Hand-over after the visit to the server customer

They build two-socket rack servers and need a RAID controller card that lies flat on the main board, because every slot is taken. Volume is 200,000 a year.

**Job.** Eight PCIe 3 lanes from the host, eight 12 Gb/s SAS lanes to the drive cable. Writes are confirmed from cache, so cached data must survive a power cut, and five cuts in a row without recharging. Whatever stores the backup energy must be changeable by hand, without tools.

**Room.** 110 x 75 mm, and 32 mm above the main board. 130 g at most.

**What it mates with (fixed)**
- Host contact block, 50 x 6.5 mm, standing 3 mm above the main board. It has flat lands, 25 x 6 at 1.0 mm pitch.
- Cable head above, with the same flat lands facing down. Neither side has springs or sockets. Its two M3 screws, 36 mm apart on the field's centreline, pass through the card and clamp everything.
- Guide holes 46 mm apart, 0.8 mm off that centreline towards the catches. In the host they take 2.0 mm pins and are 2.5 mm deep; in the cable head 1.5 mm and 6 mm.
- Host catches hold the card's far end, 88.5 mm from the field's centreline, by a 1.6 mm thick edge. They need a notch 5.6 wide and 1.8 deep, 25.2 mm left of centre, and a 3.4 mm hole 30.3 mm left and 2.7 mm in.

**Supply and air.** 12 V, 20 W at most. Host fans blow 2.5 m/s along the length of the contact field, at 35 °C, with 60 °C as the worst case. Full speed is expected throughout.

**Handling.** 30 g shock in transit. Technicians lay loose cards on the bench, and the contacts must not touch it.

**Our side.** We are an electronics maker with board assembly, machining, press and moulding shops, and the usual suppliers of castings, extrusions, sheet metal, wire parts, finishes and components.

**Design reasoning**

## What the brief fixes, and what it leaves

Coordinates: x across the card from its centreline, y from the catch end, z up from the plane on which a loose card rests. The catches and the contact field fix the length: field centre at y = 88.5, board end at 93. The board is 66 wide, with a tongue 51.5 wide and 18 long for the contacts. It lies at z = 3 to 4.6.

The load cases are:

- **Heat.** The processor takes 11 W of about 17.5 W. Its bare 24 x 24 lid would need 11 / (40 W/m²K x 0.000576 m²) = 477 K of rise, so it needs a heat sink.
- **Power cut.** I estimate 1.3 A for three minutes to copy the cache to flash: 65 mAh, or 1.3 x 3.7 x 180 = 866 J. Five cuts need 325 mAh.
- **Shock.** At 30 g, a 40 g sink pulls with 12 N and a 21 g battery pack with 6 N.
- **Supply.** 20 W / 12 V = 1.7 A, so at 0.5 A a contact at least four contacts carry it in, and as many back.

## Where the energy and the heat go

| Choice | Taken | Alternative | Why it loses |
|---|---|---|---|
| Energy store | Lithium pack, 720 mAh | Supercapacitors | Five saves are 1.2 Wh. At about 5 Wh/l that is 240 cm³, and the whole permitted space is 264 cm³ |
| Its place | Beside the sink | On top of it | At the 32 mm limit, 23.3 mm remain above the pad. A 7.2 pack, a 1.2 floor and a 3.3 base leave 11.6 for fins, against 16.4 now, and the pack sits in the heat |
| Sink clamp | Two sprung pins | Plain screws | Without springs, the force on the chip depends on torque and on how far the pad settles |
| Pack holder | Snap-on tray | Pack taped to the board | Tape covers the parts below and makes changing the pack slow |

The pack lies at y = 4.6 to 40 and the sink at 42.2 to 83.95. Air runs along x, so neither heats the other's air.

## Getting 11 W into the air

The fins run along x, with the air. There are ten rows, 1.6 thick and 16.4 high at 4.35 pitch, which leaves 2.75 gaps. Seven cross slots give up 22 of each row's 63.5 mm in exchange for fresh leading edges. Three corners are milled bare, two of them for the pins. That leaves 65 fins with about 10,500 mm² of side face.

At an assumed 40 W/m²K the sink rises 11 / (40 x 0.0105) = 26 K. The 0.5 mm pad, at 3 W/m K, adds 11 x 0.0005 / (3 x 0.000575) = 3 K. The lid is then near 64 °C in 35 °C air and 89 °C in 60 °C air. Below an assumed chip limit of 105 °C, 16 K remain for warming of the air and the drop inside the chip.

The base is 3.3 thick. Beside the chip it is relieved by 1.5, for the converters.

## Pressing the sink down

Each spring is 0.6 wire, 4.8 outside, with four active coils, compressed from 9 to 5.8. With G = 70 GPa the rate is 70,000 x 0.6⁴ / (8 x 4.2³ x 4) = 3.8 N/mm, so each gives 12 N. Solid length is about 3.6, which leaves 2.2 of travel for pushing the barb through. The midpoint between the pins is within 0.2 mm of the chip's centre, so the lid is loaded evenly. The two together hold 24 N against the 12 N of the shock.

## Joining two faces of flat lands

Both neighbours have only lands, so the springs must be ours: a bought interposer, 0.8 thick with 150 gilded beams a side, on each face of the tongue. The beams towards the board aren't in the model yet. The M3 holes are 4.5 wide and cannot align a 1.0 pitch. Two guide pins do that, 2.0 thick below and 1.5 above. They reach 1.7 into the host and 5.1 into the cable head.

On the bench the lower beams need protection. A plastic guard frame snaps round the tongue and puts its feet 1.9 below the beam tips. Its top is flush with the upper interposer, so the cable head still seats. It can stay on in service, 0.8 above the main board.

## A pack that comes out by hand

The tray has two hooks on the left and one on the right, each reaching 0.7 under the board from side notches. The pack slides under two fixed lips and is pressed past a latch in each long wall. The lips overlap it by 1.2 and the latches by 1.2 and 1.1. The pack's long edges are rounded by 0.9, so only 0.3 and 0.2 of the latches bear on its flat top: their barbs must grow unless a pull test clears them. A leaf of the floor, set 0.5 into the pack's space, takes up the rattle. I estimate 4 N on each latch to free it.

Five blades on the tray's left end rise to the sink's height, to slow air that would escape over the pack.

## Pieces and how they are made

| Piece | Material | Process | What it asks of the shape |
|---|---|---|---|
| Board | FR4, 12 layers | Drilled, plated, routed; reflow on both faces | Rounded notches; hard gold on the lands |
| Heat sink | Aluminium 6063-T6 | Extruded, sawn, milled, drilled, cross-cut, black anodised | One section along x, round fin tips, 0.4 root radii |
| Thermal pad | Filled silicone | Steel-rule die | Plain outline |
| Pin springs, 2 | Stainless steel 304 | Coiled | Clear of solid at full push |
| Battery carrier | PC-ABS V0 | Injection moulded, straight pull | Draft; windows over hooks and under lips |
| Guide pins, 2 | Stainless steel 304 | Cold headed, knurled | Small head, pointed ends |
| Contact guard | PC-ABS V0 | Injection moulded, straight pull | Arches below the hooks |

At 200,000 a year, extrusion gives thin parallel fins. A casting with 1.5° of draft would thicken each fin by 0.4 a side at its root and narrow the 2.75 gap there to 1.9. Moulding forms the tray's hooks, latches and leaf in one shot.

**Bought:** processor, push pins with barbs, battery pack, 8-way header and plug, both interposers, and the board's memories, converters and other small parts.

## Order of assembly

1. Solder the processor and header together with the small parts.
2. Press in the guide pins from below; slide on both interposers.
3. Stick the pad to the sink, lower it onto the chip, set the springs and push the pins home.
4. Hook the carrier's left legs, then snap down its right.
5. Fit the pack and plug it in.
6. Hook the guard on at the left and snap it shut at the right.

## Check against the brief

- **Room 110 x 75 x 32:** met. 98.5 x 66, and 28.4 above the main board.
- **Mass 130 g:** met, about 115 g: sink 40, pack 21, bare board 17, processor 8, the rest 29.
- **Host and cable interfaces:** met in size. The interposers supply the springs.
- **PCIe and SAS rates:** to be tested.
- **20 W at 12 V:** met on estimate, about 17.5 W. Beyond the processor's 11 W, the loads are still to be added up, recharging included.
- **Full speed at 35 and 60 °C:** to be tested. The sums assume 2.5 m/s between the fins.
- **Five power cuts:** met on estimate, 325 of 720 mAh. The save current and an aged pack are to be tested. Cells are commonly charged only up to 45 °C and discharged up to 60 °C, so for 60 °C air the pack needs a hotter-rated cell.
- **Store changed without tools:** met by the layout. Latch force to be tested.
- **30 g shock:** the springs press with twice the sink's upward pull. Side knocks, pack, tray and hooks are to be tested.
- **Contacts clear of the bench:** met, by about 1.3 mm at worst: 1.9 with the interposer flat on the board, less 0.3 when its upper beams hold it off and 0.3 when the tongue's end sinks onto the frame's stops. Only friction on the guide pins holds that interposer up, which is to be tested.
- **200,000 a year:** the processes suit it.

Still open:

- The blades stand edge-on to the air and cover only about a fifth of the opening above the pack, so much of the bypass remains. If the fins get under 2.5 m/s, a wall must join the blades.
- The floor leaf is always bent and will relax in heat. Its remaining force is to be worked out; a steel spring is the way out.
- The plug is held by friction alone. It needs a finger latch, as a plug shaken loose loses the cache.
- With its side play taken up, the guard's hook holds by only 0.47 mm. If it slips in a drop test, that play must shrink.

design.py (build123d, millimetres) builds the pieces and their assembly, and ends with product, the parts list, where each made piece names the folder of its shop programs. Its other words: bodies: what moves as one, the first standing still; joins: how the copies of a body hold; flexible: thin and springy; cables: drawn only; order: each copy with the way it comes from, and how far; show: about six seconds of the product at work; stands: false if it is held, hung or bolted down; mounted: what a wall, door or bench holds; part_of: the larger machine; limbs: a latch, tab or flap that bends as part of its piece; yearly: how many are made in a year; spec: the ratings, loads, sizes and flows of such a product; turn: leaves its place by turning; tools: tool points with their payload.

FILE: design.py
"""Mini mono RAID controller card: x across the card, y from the battery end to the contact tongue."""
from math import cos, pi, radians, sin, tan

from build123d import *


# Board
BOARD_W, BODY_L, BOARD_L, TONGUE_W, BOARD_T = 66, 75, 93, 51.5, 1.6
UNDER = 3  # the board's underside, above the guard's feet
TOP = UNDER + BOARD_T
CORNER_R, NOTCH_R = 2, 0.6
NOTCH_X, NOTCH_W = 31, 5.6  # side notches for the carrier's legs
LEFT_LEGS, RIGHT_LEG = (13.4, 35.2), 20.4
TAB_X, TAB_DEPTH = -2.2, 1.4  # end notch for the carrier's tab
CATCH_X, CATCH_DEPTH = -25.2, 1.8  # end notch for the host's catch
CORNER_HOLE, CORNER_HOLE_D = (-30.3, 2.7), 3.4
PINS, PIN_HOLE_D = [(22.2, 44.8), (-17.9, 71.7)], 3.2
SNAP_PLAY = 0.2  # between the board and each moulded hook

FIELD_Y, FIELD_COLUMNS, FIELD_ROWS, FIELD_PITCH = 88.5, 25, 6, 1
CLAMP_HOLES, CLAMP_D = [(x, FIELD_Y) for x in (-18, 18)], 4.5
GUIDES, GUIDE_D, GUIDE_L, GUIDE_Z, POINT_D, POINT_L = [(x, 87.7) for x in (-23, 23)], 1.5, 10, 0.5, 0.8, 0.8
PILOT_D = 2  # the pin's head: it seats under the board and enters the host
GUIDE_HOLE_D, KNURL_D, EYE_GRIP = 1.55, 1.65, 0.06
KEY_HOLES, KEY_D = [(x, 90) for x in (-14.2, 14.2)], 1.6
INTERPOSER_L, INTERPOSER_W, INTERPOSER_T = 49.8, 6.6, 0.8
BEAM_L, BEAM_W, BEAM_H = 0.8, 0.4, 0.3
KNURL = UNDER - GUIDE_Z, TOP - GUIDE_Z - 0.2  # within the board

CHIP_AT, CHIP_W, CHIP_H, SUBSTRATE_H, LID_W = (2, 58.3), 27, 2.8, 1.6, 24
PAD_W, PAD_T, PAD_R = 24, 0.5, 1

# Heat sink, from its chip face
SINK_Z = TOP + CHIP_H + PAD_T
SINK_W, SINK_H, BASE_T, RELIEF = 63.5, 19.7, 3.3, 1.5
ROWS, ROW_0, ROW_PITCH, FIN_T, ROOT_R, LEDGE = 10, 43.5, 4.35, 1.6, 0.4, 0.5
SLOTS, SLOT_PITCH, SLOT_W = 7, 7.45, 3.2
ROW_Y = [ROW_0 + ROW_PITCH * k for k in range(ROWS)]
SLOT_X = [SINK_W / 2 - SLOT_PITCH * (k + 1) + SLOT_W / 2 for k in range(SLOTS)]
SINK_FRONT, SINK_REAR = ROW_Y[0] - FIN_T / 2 - LEDGE, ROW_Y[-1] + FIN_T / 2 + LEDGE
PEDESTAL = (-14, 18)  # the land on the chip
# corners without fins: the slot and the row that bound each, and the ways in which it runs out
CLEARINGS = [(1, 2, 1, -1), (0, 6, 1, 1), (5, 5, -1, 1)]
STEP_R, STEP_X, STEP_Y, REAR_STEP = 4.5, 24.6, 71.5, (-15.5, 80)
SINK_HOLE_D = 3.3

# Push pin and spring
SPRING_D, SPRING_WIRE, SPRING_COILS, SPRING_FREE, SPRING_L = 4.8, 0.6, 4, 9, 5.8
SPRING_Z = SINK_Z + BASE_T
HEAD_D, HEAD_H, SHANK_D, BARB_SPAN, BARB_W, BARB_H, BARB_T, SLIT_L, TIP_L = 5, 1, 3, 4.8, 1.5, 2.2, 0.5, 3, 2.8
PIN_TURNS = (128, 0)

# Battery carrier, from its parting face under the floor
DRAFT, SHUT_OFF, WALL, FLOOR_T = 0.6, 3, 1.3, 1.2
PARTING = 8.8
FLOOR = PARTING + FLOOR_T
LEFT, RIGHT, FRONT, BACK = -23.8, 32.5, 3, 41.6
HIGH, LOW, FRONT_LOW, SKIRT = 19.2, 17.2, 15.2, 7
RIM = WALL - (HIGH - PARTING) * tan(radians(DRAFT))
SLOPE, TRAY_R, INSIDE_R = (-15.5, -5.5), 1.2, 0.35
BAFFLE_X, BAFFLE_TOP, BAFFLES = -29.8, SINK_Z + SINK_H, (FRONT, 6.9, 19.8, 24.6, 29.4)
BAFFLE_T, BAFFLE_TIP = 2, 1.2  # each tapers on its rear face
SHELF, SHELVES = 18.2, [BAFFLES[0:2], BAFFLES[2:4], BAFFLES[3:5]]  # between the baffles' roots
DECK_X, DECKS = -29.9, [(BAFFLES[1], 17.7), (BAFFLES[4], 39.3)]
LEG_W, LEG_END, HOOK_X, HOOK_Z, FOOT_W, WING_W = 4.6, 0.5, 30.3, UNDER - SNAP_PLAY, 7.6, 13.4
RAMP_X, RAMP_GROOVE = 31.8, 1
POSTS, POST_W = [(26, 12), (27, 40)], 1.2
LIPS, LIP_W, LIP_X = (14.4, 31.4), 4.8, -20.9
LATCH_W, LATCH_T, BARB_WIDTH, FRONT_LATCH, BACK_LATCH = 4.6, 1.6, 3, 4.1, 19.5
LATCHES = {"front latch": (FRONT_LATCH, FRONT, 1, 2.8, 10), "back latch": (BACK_LATCH, BACK, -1, 2.7, 9.5)}  # x, y, inward, barb's reach, bend
# Each latch stands on a fork of the floor that is rooted behind its barb, so that a pull on the pack draws it shut
FORK_W, FORK_GAP, FORK_L, FORK_Z, SLIT = 7.4, 4, 6.5, 8.4, 1
STOP_Y, STOP_TOP, PIN_ROOM = 1.05, 14.5, 1.4  # the front latch bends as far as a stop on the hood, the back one as far as the push pin
LEAF_X, LEAF_W, PIP_W, PRELOAD = (-1.5, 10), 8, 2, 0.5  # a leaf of the floor lifts the pack against lips and barbs
WALL_END = FRONT_LATCH - FORK_W / 2 - SLIT
HOOD_X, HOOD_W, HOOD_Y, HOOD_TOP, HOOD_LIP = 11.4, 5.2, -4, 16.3, 12.4
HOOD_T, HOOD_ROOF = 1.9, 1.7  # its post and roof
KEEL_END, KEEL_Z = 11, 7.8  # ribs under the hood's root
TAB_W, TAB_TOP = 8.6, 11.5
RIBS, RIB_T, RIB_X, RIB_FOOT = (16.6, 29.6), 0.9, 29.6, 28
# Braces under the floor (x from, x to, y) hold the right leg shut: one on each side of it, and one past the leaf
BRACE_Z, BRACE_OFF = 6.4, 3.6
BRACES = [(21, RIGHT - 0.5, RIGHT_LEG - BRACE_OFF), (11, RIGHT - 0.5, RIGHT_LEG + BRACE_OFF), (-18, 28, 28)]

# Battery pack, header and leads
PACK_X, PACK_Y, PACK_T, PACK_NOTCH, PACK_R = (-22.1, 27.5), (4.6, 40), 7.2, (23, 15.8), 0.9
PACK_Z = FLOOR + 0.2
LIP_Z, LEAF_Y = PACK_Z + PACK_T, sum(PACK_Y) / 2
HEADER_AT, WAYS, WAY_PITCH = (8.7, 2.2), 8, 1  # wire-to-board, 1.0 pitch, side entry
HEADER_W, HEADER_L, HEADER_H, PLUG_W, PLUG_H, PLUG_IN, PLUG_OUT, PLUG_GRIP = 10, 4.25, 2.9, 8.8, 1.9, 3.3, 2.4, 0.06
EAR = 0.7  # to pull the plug by
LEAD_D, LEAD_TWIST_R, LEAD_TURNS = 0.8, 1.15, 1.5
LEAD_COLOURS = ("#d8202c", "#18181a", "#d8202c", "#6f9be0", "#8cc79a", "#f09a50", "#f2f0ec", "#18181a")  # one for each way of the header
LEAD_WAY = [(27, 5.5, 13.6), (25.8, 1.4, 12.2), (20, -0.2, 11.8), (14.5, -1, 11.6), (9, -1, 11.6), (5.4, -2.5, 10.6), (5.8, -3.4, 8.2)]

# Contact guard
GUARD_X, GUARD_Y, GUARD_H, GUARD_HOOK_X, GUARD_PLAY = 27.2, (82.5, 94.3), TOP + INTERPOSER_T, INTERPOSER_L / 2 + SNAP_PLAY, 0.15
ARCH_W, ARCH_H, GUARD_FEET_X, GUARD_RELIEF, STOP_W = 6.2, 3.4, 12, 1.2, 3
SEAT_X, RAIL_H, STOP_H = 23, 2.4, 2.7  # between their seats the rails stand off the board, and bow as the hooks spread


def drafted(x0, x1, y0, y1, z0, z1):
    """A moulded block that narrows from z0 toward z1."""
    with BuildPart() as block:
        with BuildSketch(Plane(((x0 + x1) / 2, (y0 + y1) / 2, z0), (1, 0, 0), (0, 0, z1 - z0))):
            Rectangle(abs(x1 - x0), abs(y1 - y0))
        extrude(amount=abs(z1 - z0), taper=DRAFT)
    return block.part


def prism(plane, corners, start, end):
    """An outline of (u, v) or (u, v, radius) corners, extruded from start to end along the plane's normal."""
    with BuildPart() as bar:
        with BuildSketch(plane.offset(start)) as outline:
            Polygon(*[c[:2] for c in corners], align=None)
            for u, v, r in (c for c in corners if len(c) == 3):
                fillet(outline.vertices().sort_by_distance((u, v, 0))[0], r)
        extrude(amount=end - start, dir=plane.z_dir)
    return bar.part


def along_y(corners, y0, y1):
    return prism(Plane.XZ, corners, -y1, -y0)


def blade(x0, x1, y0, y1, z0, z1, wall=""):
    """Steel that passes through the other half, by the sizes of its tip at z1. Its sides are shut-offs, but for those that form a wall."""
    grow = {side: abs(z1 - z0) * tan(radians(DRAFT if side in wall else SHUT_OFF)) for side in ("-x", "+x", "-y", "+y")}
    section = lambda u0, u1, axis: [(u0 - grow["-" + axis], z0), (u1 + grow["+" + axis], z0), (u1, z1), (u0, z1)]
    return prism(Plane.YZ, section(*sorted((y0, y1)), "y"), -BOARD_W, BOARD_W) & along_y(section(*sorted((x0, x1)), "x"), -BOARD_L, 2 * BOARD_L)


def about(middle, width):
    return middle - width / 2, middle + width / 2


def bounds(*spans):
    return [[min(span) for span in spans], [max(span) for span in spans]]


def board_outline():
    """Corners (x, y, radius), anticlockwise from the corner hole."""
    x, t, n, r = BOARD_W / 2, TONGUE_W / 2, NOTCH_W / 2, NOTCH_R
    end = lambda at, depth: [(at - n, 0, r), (at - n, depth, r), (at + n, depth, r), (at + n, 0, r)]
    side = lambda s, at: [(s * x, at - s * n, r), (s * NOTCH_X, at - s * n, r), (s * NOTCH_X, at + s * n, r), (s * x, at + s * n, r)]
    shoulder = lambda s: [(s * x, BODY_L, CORNER_R), (s * t, BODY_L, CORNER_R), (s * t, BOARD_L, 1)][::s]
    return [(-x, 0, CORNER_R), *end(CATCH_X, CATCH_DEPTH), *end(TAB_X, TAB_DEPTH), (x, 0, CORNER_R), *side(1, RIGHT_LEG),
            *shoulder(1), *shoulder(-1), *side(-1, LEFT_LEGS[1]), *side(-1, LEFT_LEGS[0])]


TONGUE_HOLES = [(CLAMP_HOLES, CLAMP_D), (KEY_HOLES, KEY_D)]
BOARD_HOLES = [([CORNER_HOLE], CORNER_HOLE_D), (PINS, PIN_HOLE_D), (GUIDES, GUIDE_HOLE_D), *TONGUE_HOLES]


def make_board():
    with BuildPart() as board:
        add(prism(Plane.XY, board_outline(), 0, BOARD_T))
        for places, d in BOARD_HOLES:
            with Locations(*places):
                Hole(d / 2)
    return board.part


def make_processor():
    with BuildPart() as chip:
        Box(CHIP_W, CHIP_W, SUBSTRATE_H, align=(Align.CENTER, Align.CENTER, Align.MIN))
        with BuildSketch():
            RectangleRounded(LID_W, LID_W, 1)
        extrude(amount=CHIP_H)
    return chip.part


def make_thermal_pad():
    with BuildPart() as pad:
        with BuildSketch():
            RectangleRounded(PAD_W, PAD_W, PAD_R)
        extrude(amount=PAD_T)
    return pad.part


def sink_profile():
    """The extruded section, in y and z."""
    with BuildSketch() as profile:
        with Locations((SINK_FRONT, 0)):
            Rectangle(SINK_REAR - SINK_FRONT, BASE_T, align=Align.MIN)
        with Locations(*[(y, (SINK_H + 1) / 2) for y in ROW_Y]):
            SlotOverall(SINK_H - 1, FIN_T, rotation=90)
        fillet(profile.vertices().filter_by(lambda v: abs(v.Y - BASE_T) < 0.01 and SINK_FRONT + 0.01 < v.X < SINK_REAR - 0.01), ROOT_R)
    return profile.sketch


def sink_clearings():
    """Inner corner (x, y) of each field that is milled bare, and its ways out."""
    return [(SLOT_X[slot] - sx * (SLOT_W / 2 - 0.3), ROW_Y[row] + sy * (FIN_T / 2 + LEDGE), sx, sy) for slot, row, sx, sy in CLEARINGS]


SINK_STEPS = [(STEP_X, STEP_Y, 1, 1), (-STEP_X, STEP_Y, -1, 1), (*REAR_STEP, -1, 1)]


def make_heat_sink():
    corner = lambda x, y, sx, sy, r: [(x, y, r), (x + sx * SINK_W, y), (x + sx * SINK_W, y + sy * SINK_W), (x, y + sy * SINK_W)]
    with BuildPart() as sink:
        with BuildSketch(Plane.YZ):
            add(sink_profile())
        extrude(amount=SINK_W / 2, both=True)
        with BuildSketch(Plane.XY.offset(BASE_T)):  # cross slots
            with Locations(*[(x, SINK_FRONT) for x in SLOT_X]):
                Rectangle(SLOT_W, SINK_REAR - SINK_FRONT, align=(Align.CENTER, Align.MIN))
        extrude(amount=SINK_H, mode=Mode.SUBTRACT)
        for field in sink_clearings():
            add(prism(Plane.XY, corner(*field, STEP_R), BASE_T, SINK_H), mode=Mode.SUBTRACT)
        for step in SINK_STEPS:
            add(prism(Plane.XY, corner(*step, STEP_R), 0, BASE_T), mode=Mode.SUBTRACT)
        for x, side in zip(PEDESTAL, (Align.MAX, Align.MIN)):  # room for the converters beside the chip
            with Locations((x, SINK_FRONT)):
                Box(SINK_W, SINK_REAR - SINK_FRONT, RELIEF, align=(side, Align.MIN, Align.MIN), mode=Mode.SUBTRACT)
        with Locations(*PINS):
            Hole(SINK_HOLE_D / 2)
    return sink.part


def make_push_pin():
    """z = 0 is the board's underside."""
    grip = SPRING_Z + SPRING_L - UNDER
    with BuildPart() as pin:
        with BuildSketch(Plane.XZ) as half:
            Polygon((0, -TIP_L), (SHANK_D / 2 - 0.5, -TIP_L), (SHANK_D / 2, -1.5), (SHANK_D / 2, grip), (HEAD_D / 2, grip),
                    (HEAD_D / 2, grip + HEAD_H), (0, grip + HEAD_H), align=None)
            chamfer(half.vertices().sort_by_distance((HEAD_D, grip + HEAD_H, 0))[0], 0.2)
        revolve(axis=Axis.Z)
        with Locations((0, 0, -BARB_H)):
            Box(HEAD_D, BARB_W, SLIT_L, align=(Align.CENTER, Align.CENTER, Align.MIN), mode=Mode.SUBTRACT)
    return pin.part


def make_push_pin_barb():
    """The spring in the pin's slit: its two arms fold in to pass the holes."""
    tip, arm = 0.6, BARB_SPAN / 2
    half = [(tip, -BARB_H), (arm, 0), (arm - BARB_T, 0), (tip - BARB_T / 3, BARB_T - BARB_H)]
    return along_y(half + [(-x, z) for x, z in half[::-1]], *about(0, BARB_W))


def make_pin_spring():
    with BuildPart() as spring:
        with BuildSketch():
            Circle(SPRING_D / 2)
            Circle(SPRING_D / 2 - SPRING_WIRE, mode=Mode.SUBTRACT)
        extrude(amount=SPRING_L)
    return spring.part


def room(x0, x1, y0, y1):
    """A hollow from the tray's rim down to its floor, with rounded inside corners."""
    with BuildPart() as hollow:
        add(drafted(x0, x1, y0, y1, HIGH, FLOOR))
        fillet(hollow.edges().filter_by(lambda e: e.center().Z < LOW), INSIDE_R)
    return hollow.part


def carrier_pockets():
    """What opens downward: decks, shelves, hood, the slits round the leaf, the forks' gaps, and the floor's windows under lips and latches."""
    inside, hood, (tip, root), sides = WALL - 0.1, about(HOOD_X, HOOD_W + 1), LEAF_X, about(LEAF_Y, LEAF_W + SLIT)
    return [*(drafted(DECK_X + WALL, LEFT, y0 + WALL, y1 - WALL, PARTING, HIGH - FLOOR_T) for y0, y1 in DECKS),
            *(drafted(DECK_X + WALL, LEFT, y0 + WALL, y1, PARTING, SHELF - FLOOR_T) for y0, y1 in SHELVES),
            blade(*hood, HOOD_Y + WALL, STOP_Y + 0.08, PARTING, HOOD_TOP - HOOD_ROOF, "-y +y"),
            blade(HOOD_X - HOOD_W / 2 + HOOD_T, hood[1], 0, FRONT + WALL - HOOD_T, PARTING, HOOD_TOP - HOOD_ROOF, "-x +y"),
            blade(*hood, HOOD_Y - 1, HOOD_Y + 2, PARTING, HOOD_LIP),
            *(drafted(tip - SLIT, root, *about(y, SLIT), PARTING, FLOOR) for y in sides),
            drafted(tip - SLIT, tip, *sides, PARTING, FLOOR),
            *(blade(LEFT + inside, LIP_X + 0.1, *about(y, LIP_W + 0.2), PARTING, LIP_Z, "-x") for y in LIPS),
            *(drafted(*about(x, FORK_GAP), y + s * LATCH_T, y + s * FORK_L, PARTING, FLOOR) for x, y, s, *_ in LATCHES.values()),
            *(blade(*about(x, BARB_WIDTH + 0.1), y + s * (LATCH_T - 0.1), y + s * (reach + 0.1), PARTING, LIP_Z, "-y" if s > 0 else "+y")
              for x, y, s, reach, _ in LATCHES.values())]


def carrier_windows():
    """What opens upward, over the three hooks."""
    tip, leg = HOOK_X - 0.05, RIGHT - WALL - 0.06
    return [blade(tip, leg, *about(RIGHT_LEG, LEG_W + 0.1), FLOOR + INSIDE_R, HOOK_Z, "+x"),
            *(blade(-tip, -leg, *about(y, LEG_W + 0.1), PARTING, HOOK_Z, "-x") for y in LEFT_LEGS)]


def latch(x, y, s, reach):
    """An arm on the end of its fork, with a barb over the pack."""
    barb = [(0.9, LIP_Z), (reach, LIP_Z), (reach, LIP_Z + 0.3), (LATCH_T, HIGH), (0.9, HIGH)]
    with BuildPart() as arm:
        add(drafted(*about(x, FORK_W), y, y + s * (FORK_L + 0.5), PARTING, FLOOR))
        add(drafted(*about(x, FORK_W), y, y + s * (FORK_L + 3), PARTING, FORK_Z))
        add(drafted(*about(x, FORK_GAP), y + s * (LATCH_T - 0.2), y + s * FORK_L, FORK_Z, PARTING), mode=Mode.SUBTRACT)
        add(drafted(*about(x, FORK_W), y, y + s * LATCH_T, PARTING, SPRING_Z))
        add(drafted(*about(x, LATCH_W), y, y + s * LATCH_T, PARTING, HIGH))
        add(prism(Plane.YZ, [(y + s * u, z) for u, z in barb], *about(x, BARB_WIDTH)))
        with Locations((*PINS[0], SPRING_Z)):
            Cone(HEAD_D / 2 + PIN_ROOM - 0.1, HEAD_D / 2 + PIN_ROOM, HIGH - SPRING_Z, align=(Align.CENTER, Align.CENTER, Align.MIN), mode=Mode.SUBTRACT)
    return arm.part

def make_battery_carrier():
    cut, over = Mode.SUBTRACT, BAFFLE_TOP + 1
    front = FRONT, FRONT + WALL
    slope = lambda low, r: [(SLOPE[0] - 2, over), (SLOPE[0] - 2, HIGH), (SLOPE[0], HIGH, r), (SLOPE[1], low, r)]
    hook = lambda s: [(s * HOOK_X, HOOK_Z), (s * HOOK_X, HOOK_Z - 0.4), (s * RAMP_X, LEG_END), (s * (RAMP_X + 0.2), LEG_END), (s * (RAMP_X + 0.2), HOOK_Z)]
    with BuildPart() as carrier:
        # tray: a hollowed block, open at the front for the leads
        add(drafted(LEFT, RIGHT, FRONT, BACK, PARTING, HIGH))
        fillet(carrier.edges().sort_by_distance((RIGHT, BACK, LOW))[0], TRAY_R)
        add(room(LEFT + RIM, RIGHT - RIM, FRONT + RIM, BACK - RIM), mode=cut)
        add(room(WALL_END, RIGHT - RIM, FRONT - 2, FRONT + 4), mode=cut)
        for x, y, s, *_ in LATCHES.values():  # the walls end clear of each fork, so that no steel is undercut
            add(drafted(*about(x, FORK_W + 2 * SLIT + 0.2), y - s, y + s * (FORK_L + 0.1), HIGH, PARTING), mode=cut)
        add(along_y([*slope(FRONT_LOW, 5), (WALL_END, FRONT_LOW, 1.2), (WALL_END + 0.3, FRONT_LOW - 3), (WALL_END + 0.3, over)], *front), mode=cut)
        add(along_y([*slope(LOW, 5), (RIGHT, LOW), (RIGHT, over)], FRONT, BACK), mode=cut)
        add(prism(Plane.YZ, [(FRONT, FLOOR), (FRONT + 0.15, LOW, 2), (FRONT + 4, LOW), (FRONT + 4, over), (FRONT, over)], RIGHT - WALL, RIGHT), mode=cut)
        for y in RIBS:
            add(drafted(RIB_FOOT, RIGHT - 0.5, *about(y, RIB_T), PARTING, LOW))
            add(along_y([(RIB_X, LOW), (RIB_FOOT, LOW - 4), (RIB_FOOT, LOW)], *about(y, RIB_T)), mode=cut)
        # two fixed lips, and a springy latch in each long wall
        for y in LIPS:
            add(drafted(LEFT + 0.5, LIP_X, *about(y, LIP_W), LIP_Z, HIGH))
            add(drafted(LEFT + WALL - 0.3, LIP_X + 1, *about(y, LIP_W - 1.8), HIGH, HIGH - 0.8), mode=cut)
        for x, y, s, reach, _ in LATCHES.values():
            add(latch(x, y, s, reach))
        add(drafted(*about(BACK_LATCH - 0.3, LATCH_W - 2), BACK - 2, BACK - 1, HIGH, HIGH - 0.9), mode=cut)
        add(drafted(FRONT_LATCH, FRONT_LATCH + FORK_W / 2, FRONT, FRONT + LATCH_T, PARTING, STOP_TOP))  # the shoulder that meets the stop
        add(drafted(LEAF_X[0] + 0.1, LEAF_X[0] + PIP_W, *about(LEAF_Y, LEAF_W - 0.2), FLOOR, PACK_Z + PRELOAD))
        # air baffles, and the two decks that carry the left legs
        for y0, y1 in SHELVES:
            add(drafted(BAFFLE_X, LEFT + 0.5, y0, y1 + WALL, PARTING, SHELF))
        for y in BAFFLES:
            add(drafted(BAFFLE_X, LEFT + 0.3, y, y + BAFFLE_T, PARTING, BAFFLE_TOP))
            add(prism(Plane.YZ, [(y + BAFFLE_T, HIGH), (y + BAFFLE_T, BAFFLE_TOP), (y + BAFFLE_TIP, BAFFLE_TOP)], BAFFLE_X, LEFT + 0.3), mode=cut)
        for y0, y1 in DECKS:
            add(drafted(DECK_X, LEFT + 0.5, y0, y1, PARTING, HIGH))
        # hood over the leads
        add(drafted(*about(HOOD_X, HOOD_W), HOOD_Y, FRONT + WALL, PARTING, HOOD_TOP))
        add(drafted(HOOD_X - HOOD_W / 2, HOOD_X, STOP_Y, FRONT, PARTING, HOOD_TOP))
        add(drafted(FRONT_LATCH + LATCH_W / 2, HOOD_X, STOP_Y, STOP_Y + WALL, PARTING, STOP_TOP))
        add(carrier_pockets(), mode=cut)
        for x in about(HOOD_X, HOOD_W - WALL - 0.2):
            add(drafted(*about(x, WALL), FRONT + WALL - HOOD_T, KEEL_END, PARTING, KEEL_Z))
        # skirt, and the tab in the board's end notch
        add(drafted(BAFFLE_X, WALL_END, *front, PARTING, SKIRT))
        add(drafted(TAB_X - TAB_W / 2, WALL_END, 0, FRONT + 0.5, PARTING, FLOOR - 0.2))
        for width, z in ((TAB_W, TAB_TOP), (TAB_W, TOP), (LEG_W, UNDER)):
            add(drafted(*about(TAB_X, width), 0, WALL, PARTING, z))
        # legs, feet and hooks
        for y in LEFT_LEGS:
            add(drafted(-RIGHT, DECK_X + WALL, *about(y, FOOT_W), PARTING, TOP))
        add(drafted(RIGHT - WALL - 0.1, RIGHT, *about(RIGHT_LEG, WING_W), PARTING, TOP))
        for s in (-1, 1):
            wing = [(LEG_W / 2, TOP), (WING_W / 2, TOP + 2.5), (WING_W / 2, TOP)]
            add(prism(Plane.YZ, [(RIGHT_LEG + s * u, z) for u, z in wing], RIGHT - 2, RIGHT), mode=cut)
        for s, y in ((1, RIGHT_LEG), *((-1, y) for y in LEFT_LEGS)):
            add(drafted(s * (RIGHT - WALL - 0.2), s * RIGHT, *about(y, LEG_W), PARTING, LEG_END))
            add(along_y([(s * HOOK_X, HOOK_Z - 0.4), (s * RAMP_X, LEG_END), (s * HOOK_X, LEG_END)], *about(y, LEG_W)), mode=cut)
            add(along_y(hook(s), *about(y, LEG_W - 0.4)))
            add(drafted(s * HOOK_X, s * (RAMP_X - 0.4), *about(y, RAMP_GROOVE), LEG_END, HOOK_Z - 1), mode=cut)
        for x0, x1, y in BRACES:
            add(drafted(x0, x1, *about(y, RIB_T), PARTING, BRACE_Z))
        for x, y in POSTS:
            add(drafted(*about(x, POST_W), *about(y, 2 * POST_W), PARTING, TOP))
        add(carrier_windows(), mode=cut)
    return carrier.part


def make_battery_pack():
    (x0, x1), (y0, y1), (nx, ny) = PACK_X, PACK_Y, PACK_NOTCH
    with BuildPart() as pack:
        add(prism(Plane.XY, [(x0, y0), (nx, y0), (nx, ny), (x1, ny), (x1, y1), (x0, y1)], 0, PACK_T))
        fillet(pack.edges().filter_by(Axis.X).filter_by(lambda e: e.length > 10), PACK_R)
    return pack.part


def make_battery_header():
    """Its mouth lies at y = 0."""
    with BuildPart() as header:
        Box(HEADER_W, HEADER_L, HEADER_H, align=(Align.CENTER, Align.MIN, Align.MIN))
        with Locations((0, 0, HEADER_H / 2)):
            Box(PLUG_W, PLUG_IN, PLUG_H, align=(Align.CENTER, Align.MIN, Align.CENTER), mode=Mode.SUBTRACT)
    return header.part


def make_battery_plug():
    with BuildPart() as plug:
        with Locations((0, 0, HEADER_H / 2)):
            Box(PLUG_W + PLUG_GRIP, PLUG_IN, PLUG_H, align=(Align.CENTER, Align.MIN, Align.CENTER))
            Box(PLUG_W, PLUG_OUT, HEADER_H - 0.1, align=(Align.CENTER, Align.MAX, Align.CENTER))
        with Locations((0, -PLUG_OUT, HEADER_H / 2)):
            Box(PLUG_W + 2 * EAR, EAR, HEADER_H - 0.1, align=(Align.CENTER, Align.MIN, Align.CENTER))
    return plug.part


def make_interposer(pin_d=GUIDE_D):
    """Lies on its land face. Its sprung eyes slide on the pins' plain shanks as the beams lift it."""
    with BuildPart() as plate:
        with BuildSketch():
            with Locations((0, FIELD_Y)):
                RectangleRounded(INTERPOSER_L, INTERPOSER_W, 2)
            for places, d in (*TONGUE_HOLES, (GUIDES, pin_d - EYE_GRIP)):
                with Locations(*places):
                    Circle(d / 2, mode=Mode.SUBTRACT)
        extrude(amount=INTERPOSER_T)
    return plate.part


def make_host_interposer():
    return make_interposer(PILOT_D)


def make_interposer_contacts():
    """The tip of each beam lies on the middle of its land."""
    beam = along_y([(-BEAM_L, 0), (0, 0), (0, BEAM_H), (-BEAM_L, 0.05)], *about(0, BEAM_W)).rotate(Axis.Z, 45)
    with BuildPart() as contacts:
        with Locations((0, FIELD_Y, INTERPOSER_T)), GridLocations(FIELD_PITCH, FIELD_PITCH, FIELD_COLUMNS, FIELD_ROWS):
            add(beam)
    return contacts.part


def make_host_interposer_contacts():
    return make_interposer_contacts()


def guide_profile():
    """Corners (r, z) of a pin that is pointed at both ends and knurled above its head."""
    r, (z0, z1), cone = GUIDE_D / 2, KNURL, 0.2
    return [(0, 0), (POINT_D / 2, 0), (PILOT_D / 2, POINT_L), (PILOT_D / 2, z0), (KNURL_D / 2, z0), (KNURL_D / 2, z1), (r, z1 + cone),
            (r, GUIDE_L - POINT_L), (POINT_D / 2, GUIDE_L), (0, GUIDE_L)]


def make_guide_pin():
    with BuildPart() as pin:
        with BuildSketch(Plane.XZ):
            Polygon(*guide_profile(), align=None)
        revolve(axis=Axis.Z)
    return pin.part


def guard_pockets():
    """What opens downward: the arch under each hook and the relief between the feet."""
    y0, y1 = GUARD_Y
    return [*(blade(s * (GUARD_HOOK_X - 0.5), s * (TONGUE_W / 2 + GUARD_PLAY + 0.06), *about(FIELD_Y, ARCH_W - 0.5), 0, TOP + SNAP_PLAY, wall)
              for s, wall in ((-1, "-x"), (1, "+x"))),
            *(blade(s * GUARD_HOOK_X, s * (GUARD_X + 1), *about(FIELD_Y, ARCH_W), 0, ARCH_H, "-y +y") for s in (-1, 1)),
            blade(-GUARD_FEET_X, GUARD_FEET_X, y0 - 1, y1 + 1, 0, GUARD_RELIEF)]


def make_contact_guard():
    (y0, y1), inside, catch = GUARD_Y, TONGUE_W / 2 + GUARD_PLAY, TOP + SNAP_PLAY
    near, far = about(FIELD_Y, INTERPOSER_W + 2 * GUARD_PLAY)
    with BuildPart() as guard:
        for y in (y0, y1 - WALL):
            add(drafted(-GUARD_X, GUARD_X, y, y + WALL, 0, UNDER))
            add(drafted(-SEAT_X, SEAT_X, y - 1, y + WALL + 1, UNDER, RAIL_H), mode=Mode.SUBTRACT)
        for s in (-1, 1):
            add(drafted(s * inside, s * GUARD_X, y0, y1, 0, GUARD_H))
            fillet([guard.edges().sort_by_distance((s * inside, y, UNDER / 2))[0] for y in (y0 + WALL, y1 - WALL)], INSIDE_R)
            barb = [(GUARD_HOOK_X, catch), (GUARD_HOOK_X, catch + 0.1), (inside - 0.05, GUARD_H), (inside + 0.5, GUARD_H), (inside + 0.5, catch)]
            add(along_y([(s * u, z) for u, z in barb], *about(FIELD_Y, ARCH_W - 0.6)))
            for edge, rail in ((near, y0 + 0.5), (far, y1 - 0.5)):  # stops that flank the interposer
                add(drafted(s * (GUARD_FEET_X + 0.3), s * (GUARD_FEET_X + 0.3 + STOP_W), edge, rail, 0, STOP_H))
        add(guard_pockets(), mode=Mode.SUBTRACT)
    return guard.part


def lead(k):
    """Lead k, from the pack, twisted with the others under the hood, to its way of the plug."""
    way, off = Spline(*LEAD_WAY), (k - (WAYS - 1) / 2) * WAY_PITCH
    points = [["card", [PACK_NOTCH[0], (PACK_Y[0] + PACK_NOTCH[1]) / 2 + 0.9 * off, LIP_Z - 2.5], [1, 0, 0]]]
    for t in (i / 12 for i in range(13)):
        ahead, turn = way % t, 2 * pi * (k / WAYS + LEAD_TURNS * t)
        side = ahead.cross(Vector(0, 0, 1)).normalized()
        points.append(["card", list(way @ t + (side * cos(turn) + side.cross(ahead) * sin(turn)) * LEAD_TWIST_R), list(ahead)])
    return points + [["card", [HEADER_AT[0] + off, HEADER_AT[1] - PLUG_OUT, TOP + HEADER_H / 2], [0, 1, 0]]]


if __name__ == "__main__":
    push_pin, barb, spring = make_push_pin(), make_push_pin_barb(), make_pin_spring()
    guide, cable_face, host_face = make_guide_pin(), Location((0, 0, TOP)), Location((0, 0, UNDER), (0, 180, 0))
    seats = [Location((*at, UNDER), (0, 0, turn)) for at, turn in zip(PINS, PIN_TURNS)]
    assembly = Compound(children=[
        Location((0, 0, UNDER)) * make_board(),  # Board-1
        Location((*CHIP_AT, TOP)) * make_processor(),  # Processor-1
        Location((*CHIP_AT, TOP + CHIP_H)) * make_thermal_pad(),  # Thermal pad-1
        Location((0, 0, SINK_Z)) * make_heat_sink(),  # Heat sink-1
        *[Location((*at, SPRING_Z)) * spring for at in PINS],  # Pin spring
        *[seat * push_pin for seat in seats],  # Push pin
        *[seat * barb for seat in seats],  # Push pin barb
        Location() * make_battery_carrier(),  # Battery carrier-1
        Location((0, 0, PACK_Z)) * make_battery_pack(),  # Battery pack-1
        Location((*HEADER_AT, TOP)) * make_battery_header(),  # Battery header-1
        Location((*HEADER_AT, TOP)) * make_battery_plug(),  # Battery plug-1
        *[Location((*at, GUIDE_Z)) * guide for at in GUIDES],  # Guide pin
        cable_face * make_interposer(),  # Interposer-1
        cable_face * make_interposer_contacts(),  # Interposer contacts-1
        host_face * make_host_interposer(),  # Host interposer-1
        host_face * make_host_interposer_contacts(),  # Host interposer contacts-1
        Location() * make_contact_guard(),  # Contact guard-1
    ])

INTERPOSER, HOST_INTERPOSER = (f"compression interposer, 25 x 6 gilded beams at 1.0 pitch, 0.8 thick, 0.5 A a contact, sprung eyes for {d} guides" for d in (GUIDE_D, PILOT_D))
PUSH_PIN = "heat sink push pin 3 x 17, brass with a spring barb, for a 3.2 hole"
product = {
    "name": "Mini mono RAID controller card",
    "yearly": 200000,
    "pieces": {
        "Board": {"folder": "board", "material": "FR4", "finish": "#1f6b35 plastic"},
        "Processor": {"bought": "RAID-on-chip processor, lidded BGA-676 27 x 27, 0.9 V 11 W", "finish": "nickel", "grams": 8},
        "Thermal pad": {"folder": "thermal_pad", "material": "silicone", "finish": "grey rubber"},  # ceramic-filled, 3 W/m K, tacky on one face
        "Heat sink": {"folder": "heat_sink", "material": "aluminium 6063-T6", "finish": "black anodised"},
        "Pin spring": {"folder": "pin_spring", "material": "stainless steel 304", "finish": "stainless steel"},
        "Push pin": {"bought": PUSH_PIN, "material": "brass", "finish": "brass", "grams": 1},
        "Push pin barb": {"bought": PUSH_PIN, "finish": "stainless steel", "grams": 0.03, "flexible": True},
        "Battery carrier": {"folder": "battery_carrier", "material": "PC-ABS V0", "finish": "black plastic"},
        "Battery pack": {"bought": "lithium-ion cell pack 3.7 V 720 mAh 2.8 Wh, with protection board, thermistor and gauge", "finish": "#3c3a3e plastic", "grams": 21},
        "Battery header": {"bought": "wire-to-board header, 8 ways at 1.0 pitch, side entry, 1 A", "finish": "#e8dcc8 plastic", "grams": 0.2},
        "Battery plug": {"bought": "wire-to-board crimp plug, 8 ways at 1.0 pitch, 1 A", "finish": "#e8dcc8 plastic", "grams": 0.1},
        "Guide pin": {"folder": "guide_pin", "material": "stainless steel 304", "finish": "stainless steel"},
        "Interposer": {"bought": INTERPOSER, "finish": "#4a4a52 plastic", "grams": 0.5},
        "Interposer contacts": {"bought": INTERPOSER, "finish": "gold", "grams": 0.07},
        "Host interposer": {"bought": HOST_INTERPOSER, "finish": "#4a4a52 plastic", "grams": 0.5},
        "Host interposer contacts": {"bought": HOST_INTERPOSER, "finish": "gold", "grams": 0.07},
        "Contact guard": {"folder": "contact_guard", "material": "PC-ABS V0", "finish": "black plastic"},
    },
    "bodies": {"card": ["Board-1"]},
    "joins": [
        ["Processor-1", "Board-1", "solder"], ["Battery header-1", "Board-1", "solder"], ["Thermal pad-1", "Heat sink-1", "glue"],
        *[[f"Push pin barb-{n}", "Board-1", "snap"] for n in (1, 2)],
        *[[f"Guide pin-{n}", piece, "press"] for n in (1, 2) for piece in ("Board-1", "Interposer-1", "Host interposer-1")],
        ["Battery carrier-1", "Board-1", "snap"], ["Battery pack-1", "Battery carrier-1", "snap"],
        ["Contact guard-1", "Board-1", "snap"],
        ["Battery plug-1", "Battery header-1", "press"],  # a friction lock that is plugged and pulled by hand
    ],
    "limbs": [*({"name": name, "of": "Battery carrier-1", "at": [x, y + s * reach, FLOOR], "axis": [s, 0, 0], "range": [0, bend],
                 "box": bounds(about(x, FORK_W + SLIT), (y - s * 0.3, y + s * (reach + 1)), (FORK_Z - 0.1, HIGH + 1))}
                for name, (x, y, s, reach, bend) in LATCHES.items()),
              {"name": "floor leaf", "of": "Battery carrier-1", "at": [LEAF_X[1], LEAF_Y, PARTING + FLOOR_T / 2], "axis": [0, -1, 0], "range": [0, 3.5],
               "box": bounds((LEAF_X[0] - SLIT / 2, LEAF_X[1]), about(LEAF_Y, LEAF_W + SLIT), (PARTING - 0.1, PACK_Z + 1))}],
    "show": [{"light": True, "seconds": 2.5}, {"light": False, "seconds": 0.5}, {"move": {name: sizes[-1] for name, sizes in LATCHES.items()}, "seconds": 1.5},
             {"move": {name: 0 for name in LATCHES}, "seconds": 1.5}],
    "cables": [{"d": LEAD_D, "finish": f"{colour} plastic", "through": lead(k)} for k, colour in enumerate(LEAD_COLOURS)],
    "order": [
        {"put": ["Board-1"]},  # its small parts are reflowed together with the next two
        {"put": ["Processor-1", "Battery header-1"], "from": [0, 0, 1], "travel": 10},
        {"put": ["Guide pin-1", "Guide pin-2"], "from": [0, 0, -1], "travel": 15},
        {"put": ["Interposer-1", "Interposer contacts-1"], "from": [0, 0, 1], "travel": 15},
        {"put": ["Host interposer-1", "Host interposer contacts-1"], "from": [0, 0, -1], "travel": 10},
        {"group": "cooler", "steps": [{"put": ["Heat sink-1"]}, {"put": ["Thermal pad-1"], "from": [0, 0, -1], "travel": 10}]},
        {"put": ["@cooler"], "from": [0, 0, 1], "travel": 20},
        {"put": ["Pin spring-1", "Pin spring-2"], "from": [0, 0, 1], "travel": 25},
        *[{"put": [f"Push pin-{n}", f"Push pin barb-{n}"], "from": [0, 0, 1], "travel": 30} for n in (1, 2)],
        {"put": ["Battery carrier-1"], "turn": {"at": [-RIGHT, 0, TOP], "axis": [0, -1, 0], "angle": 5}, "path": [[-1, 0, 0], [0, 0, 30]]},  # left hooks first
        {"put": ["Battery pack-1"], "turn": {"at": [LIP_X, 0, LIP_Z], "axis": [0, -1, 0], "angle": 20}, "path": [[4, 0, 1.5], [0, 0, 25]]},
        {"put": ["Battery plug-1"], "from": [0, -1, 0], "travel": 12},
        {"put": ["Contact guard-1"], "turn": {"at": [-GUARD_HOOK_X, 0, TOP], "axis": [0, 1, 0], "angle": 5}, "path": [[-0.8, 0, 0], [0, 0, -12]]},  # left hook first
    ],
    "stands": False, "mounted": ["Board-1"], "part_of": "rack server",
    # The host feeds the card. The pack gives 1.3 A only for the three minutes that saving the cache takes, a tenth of its charge.
    "spec": {"volts": 12, "watts": 17.5, "grams": 115, "size": [98.5, 66, 27.6],
             "swap": {"pull": [0, 0, 1], "grip": "Board-1", "tools": True},  # held by its edges, lifted at the tongue and drawn from the host's catches
             "air": {"in": [1, 0, 0], "watts": 17.5, "rise": 10, "m_s": 2.5, "inlet": 35}},
}
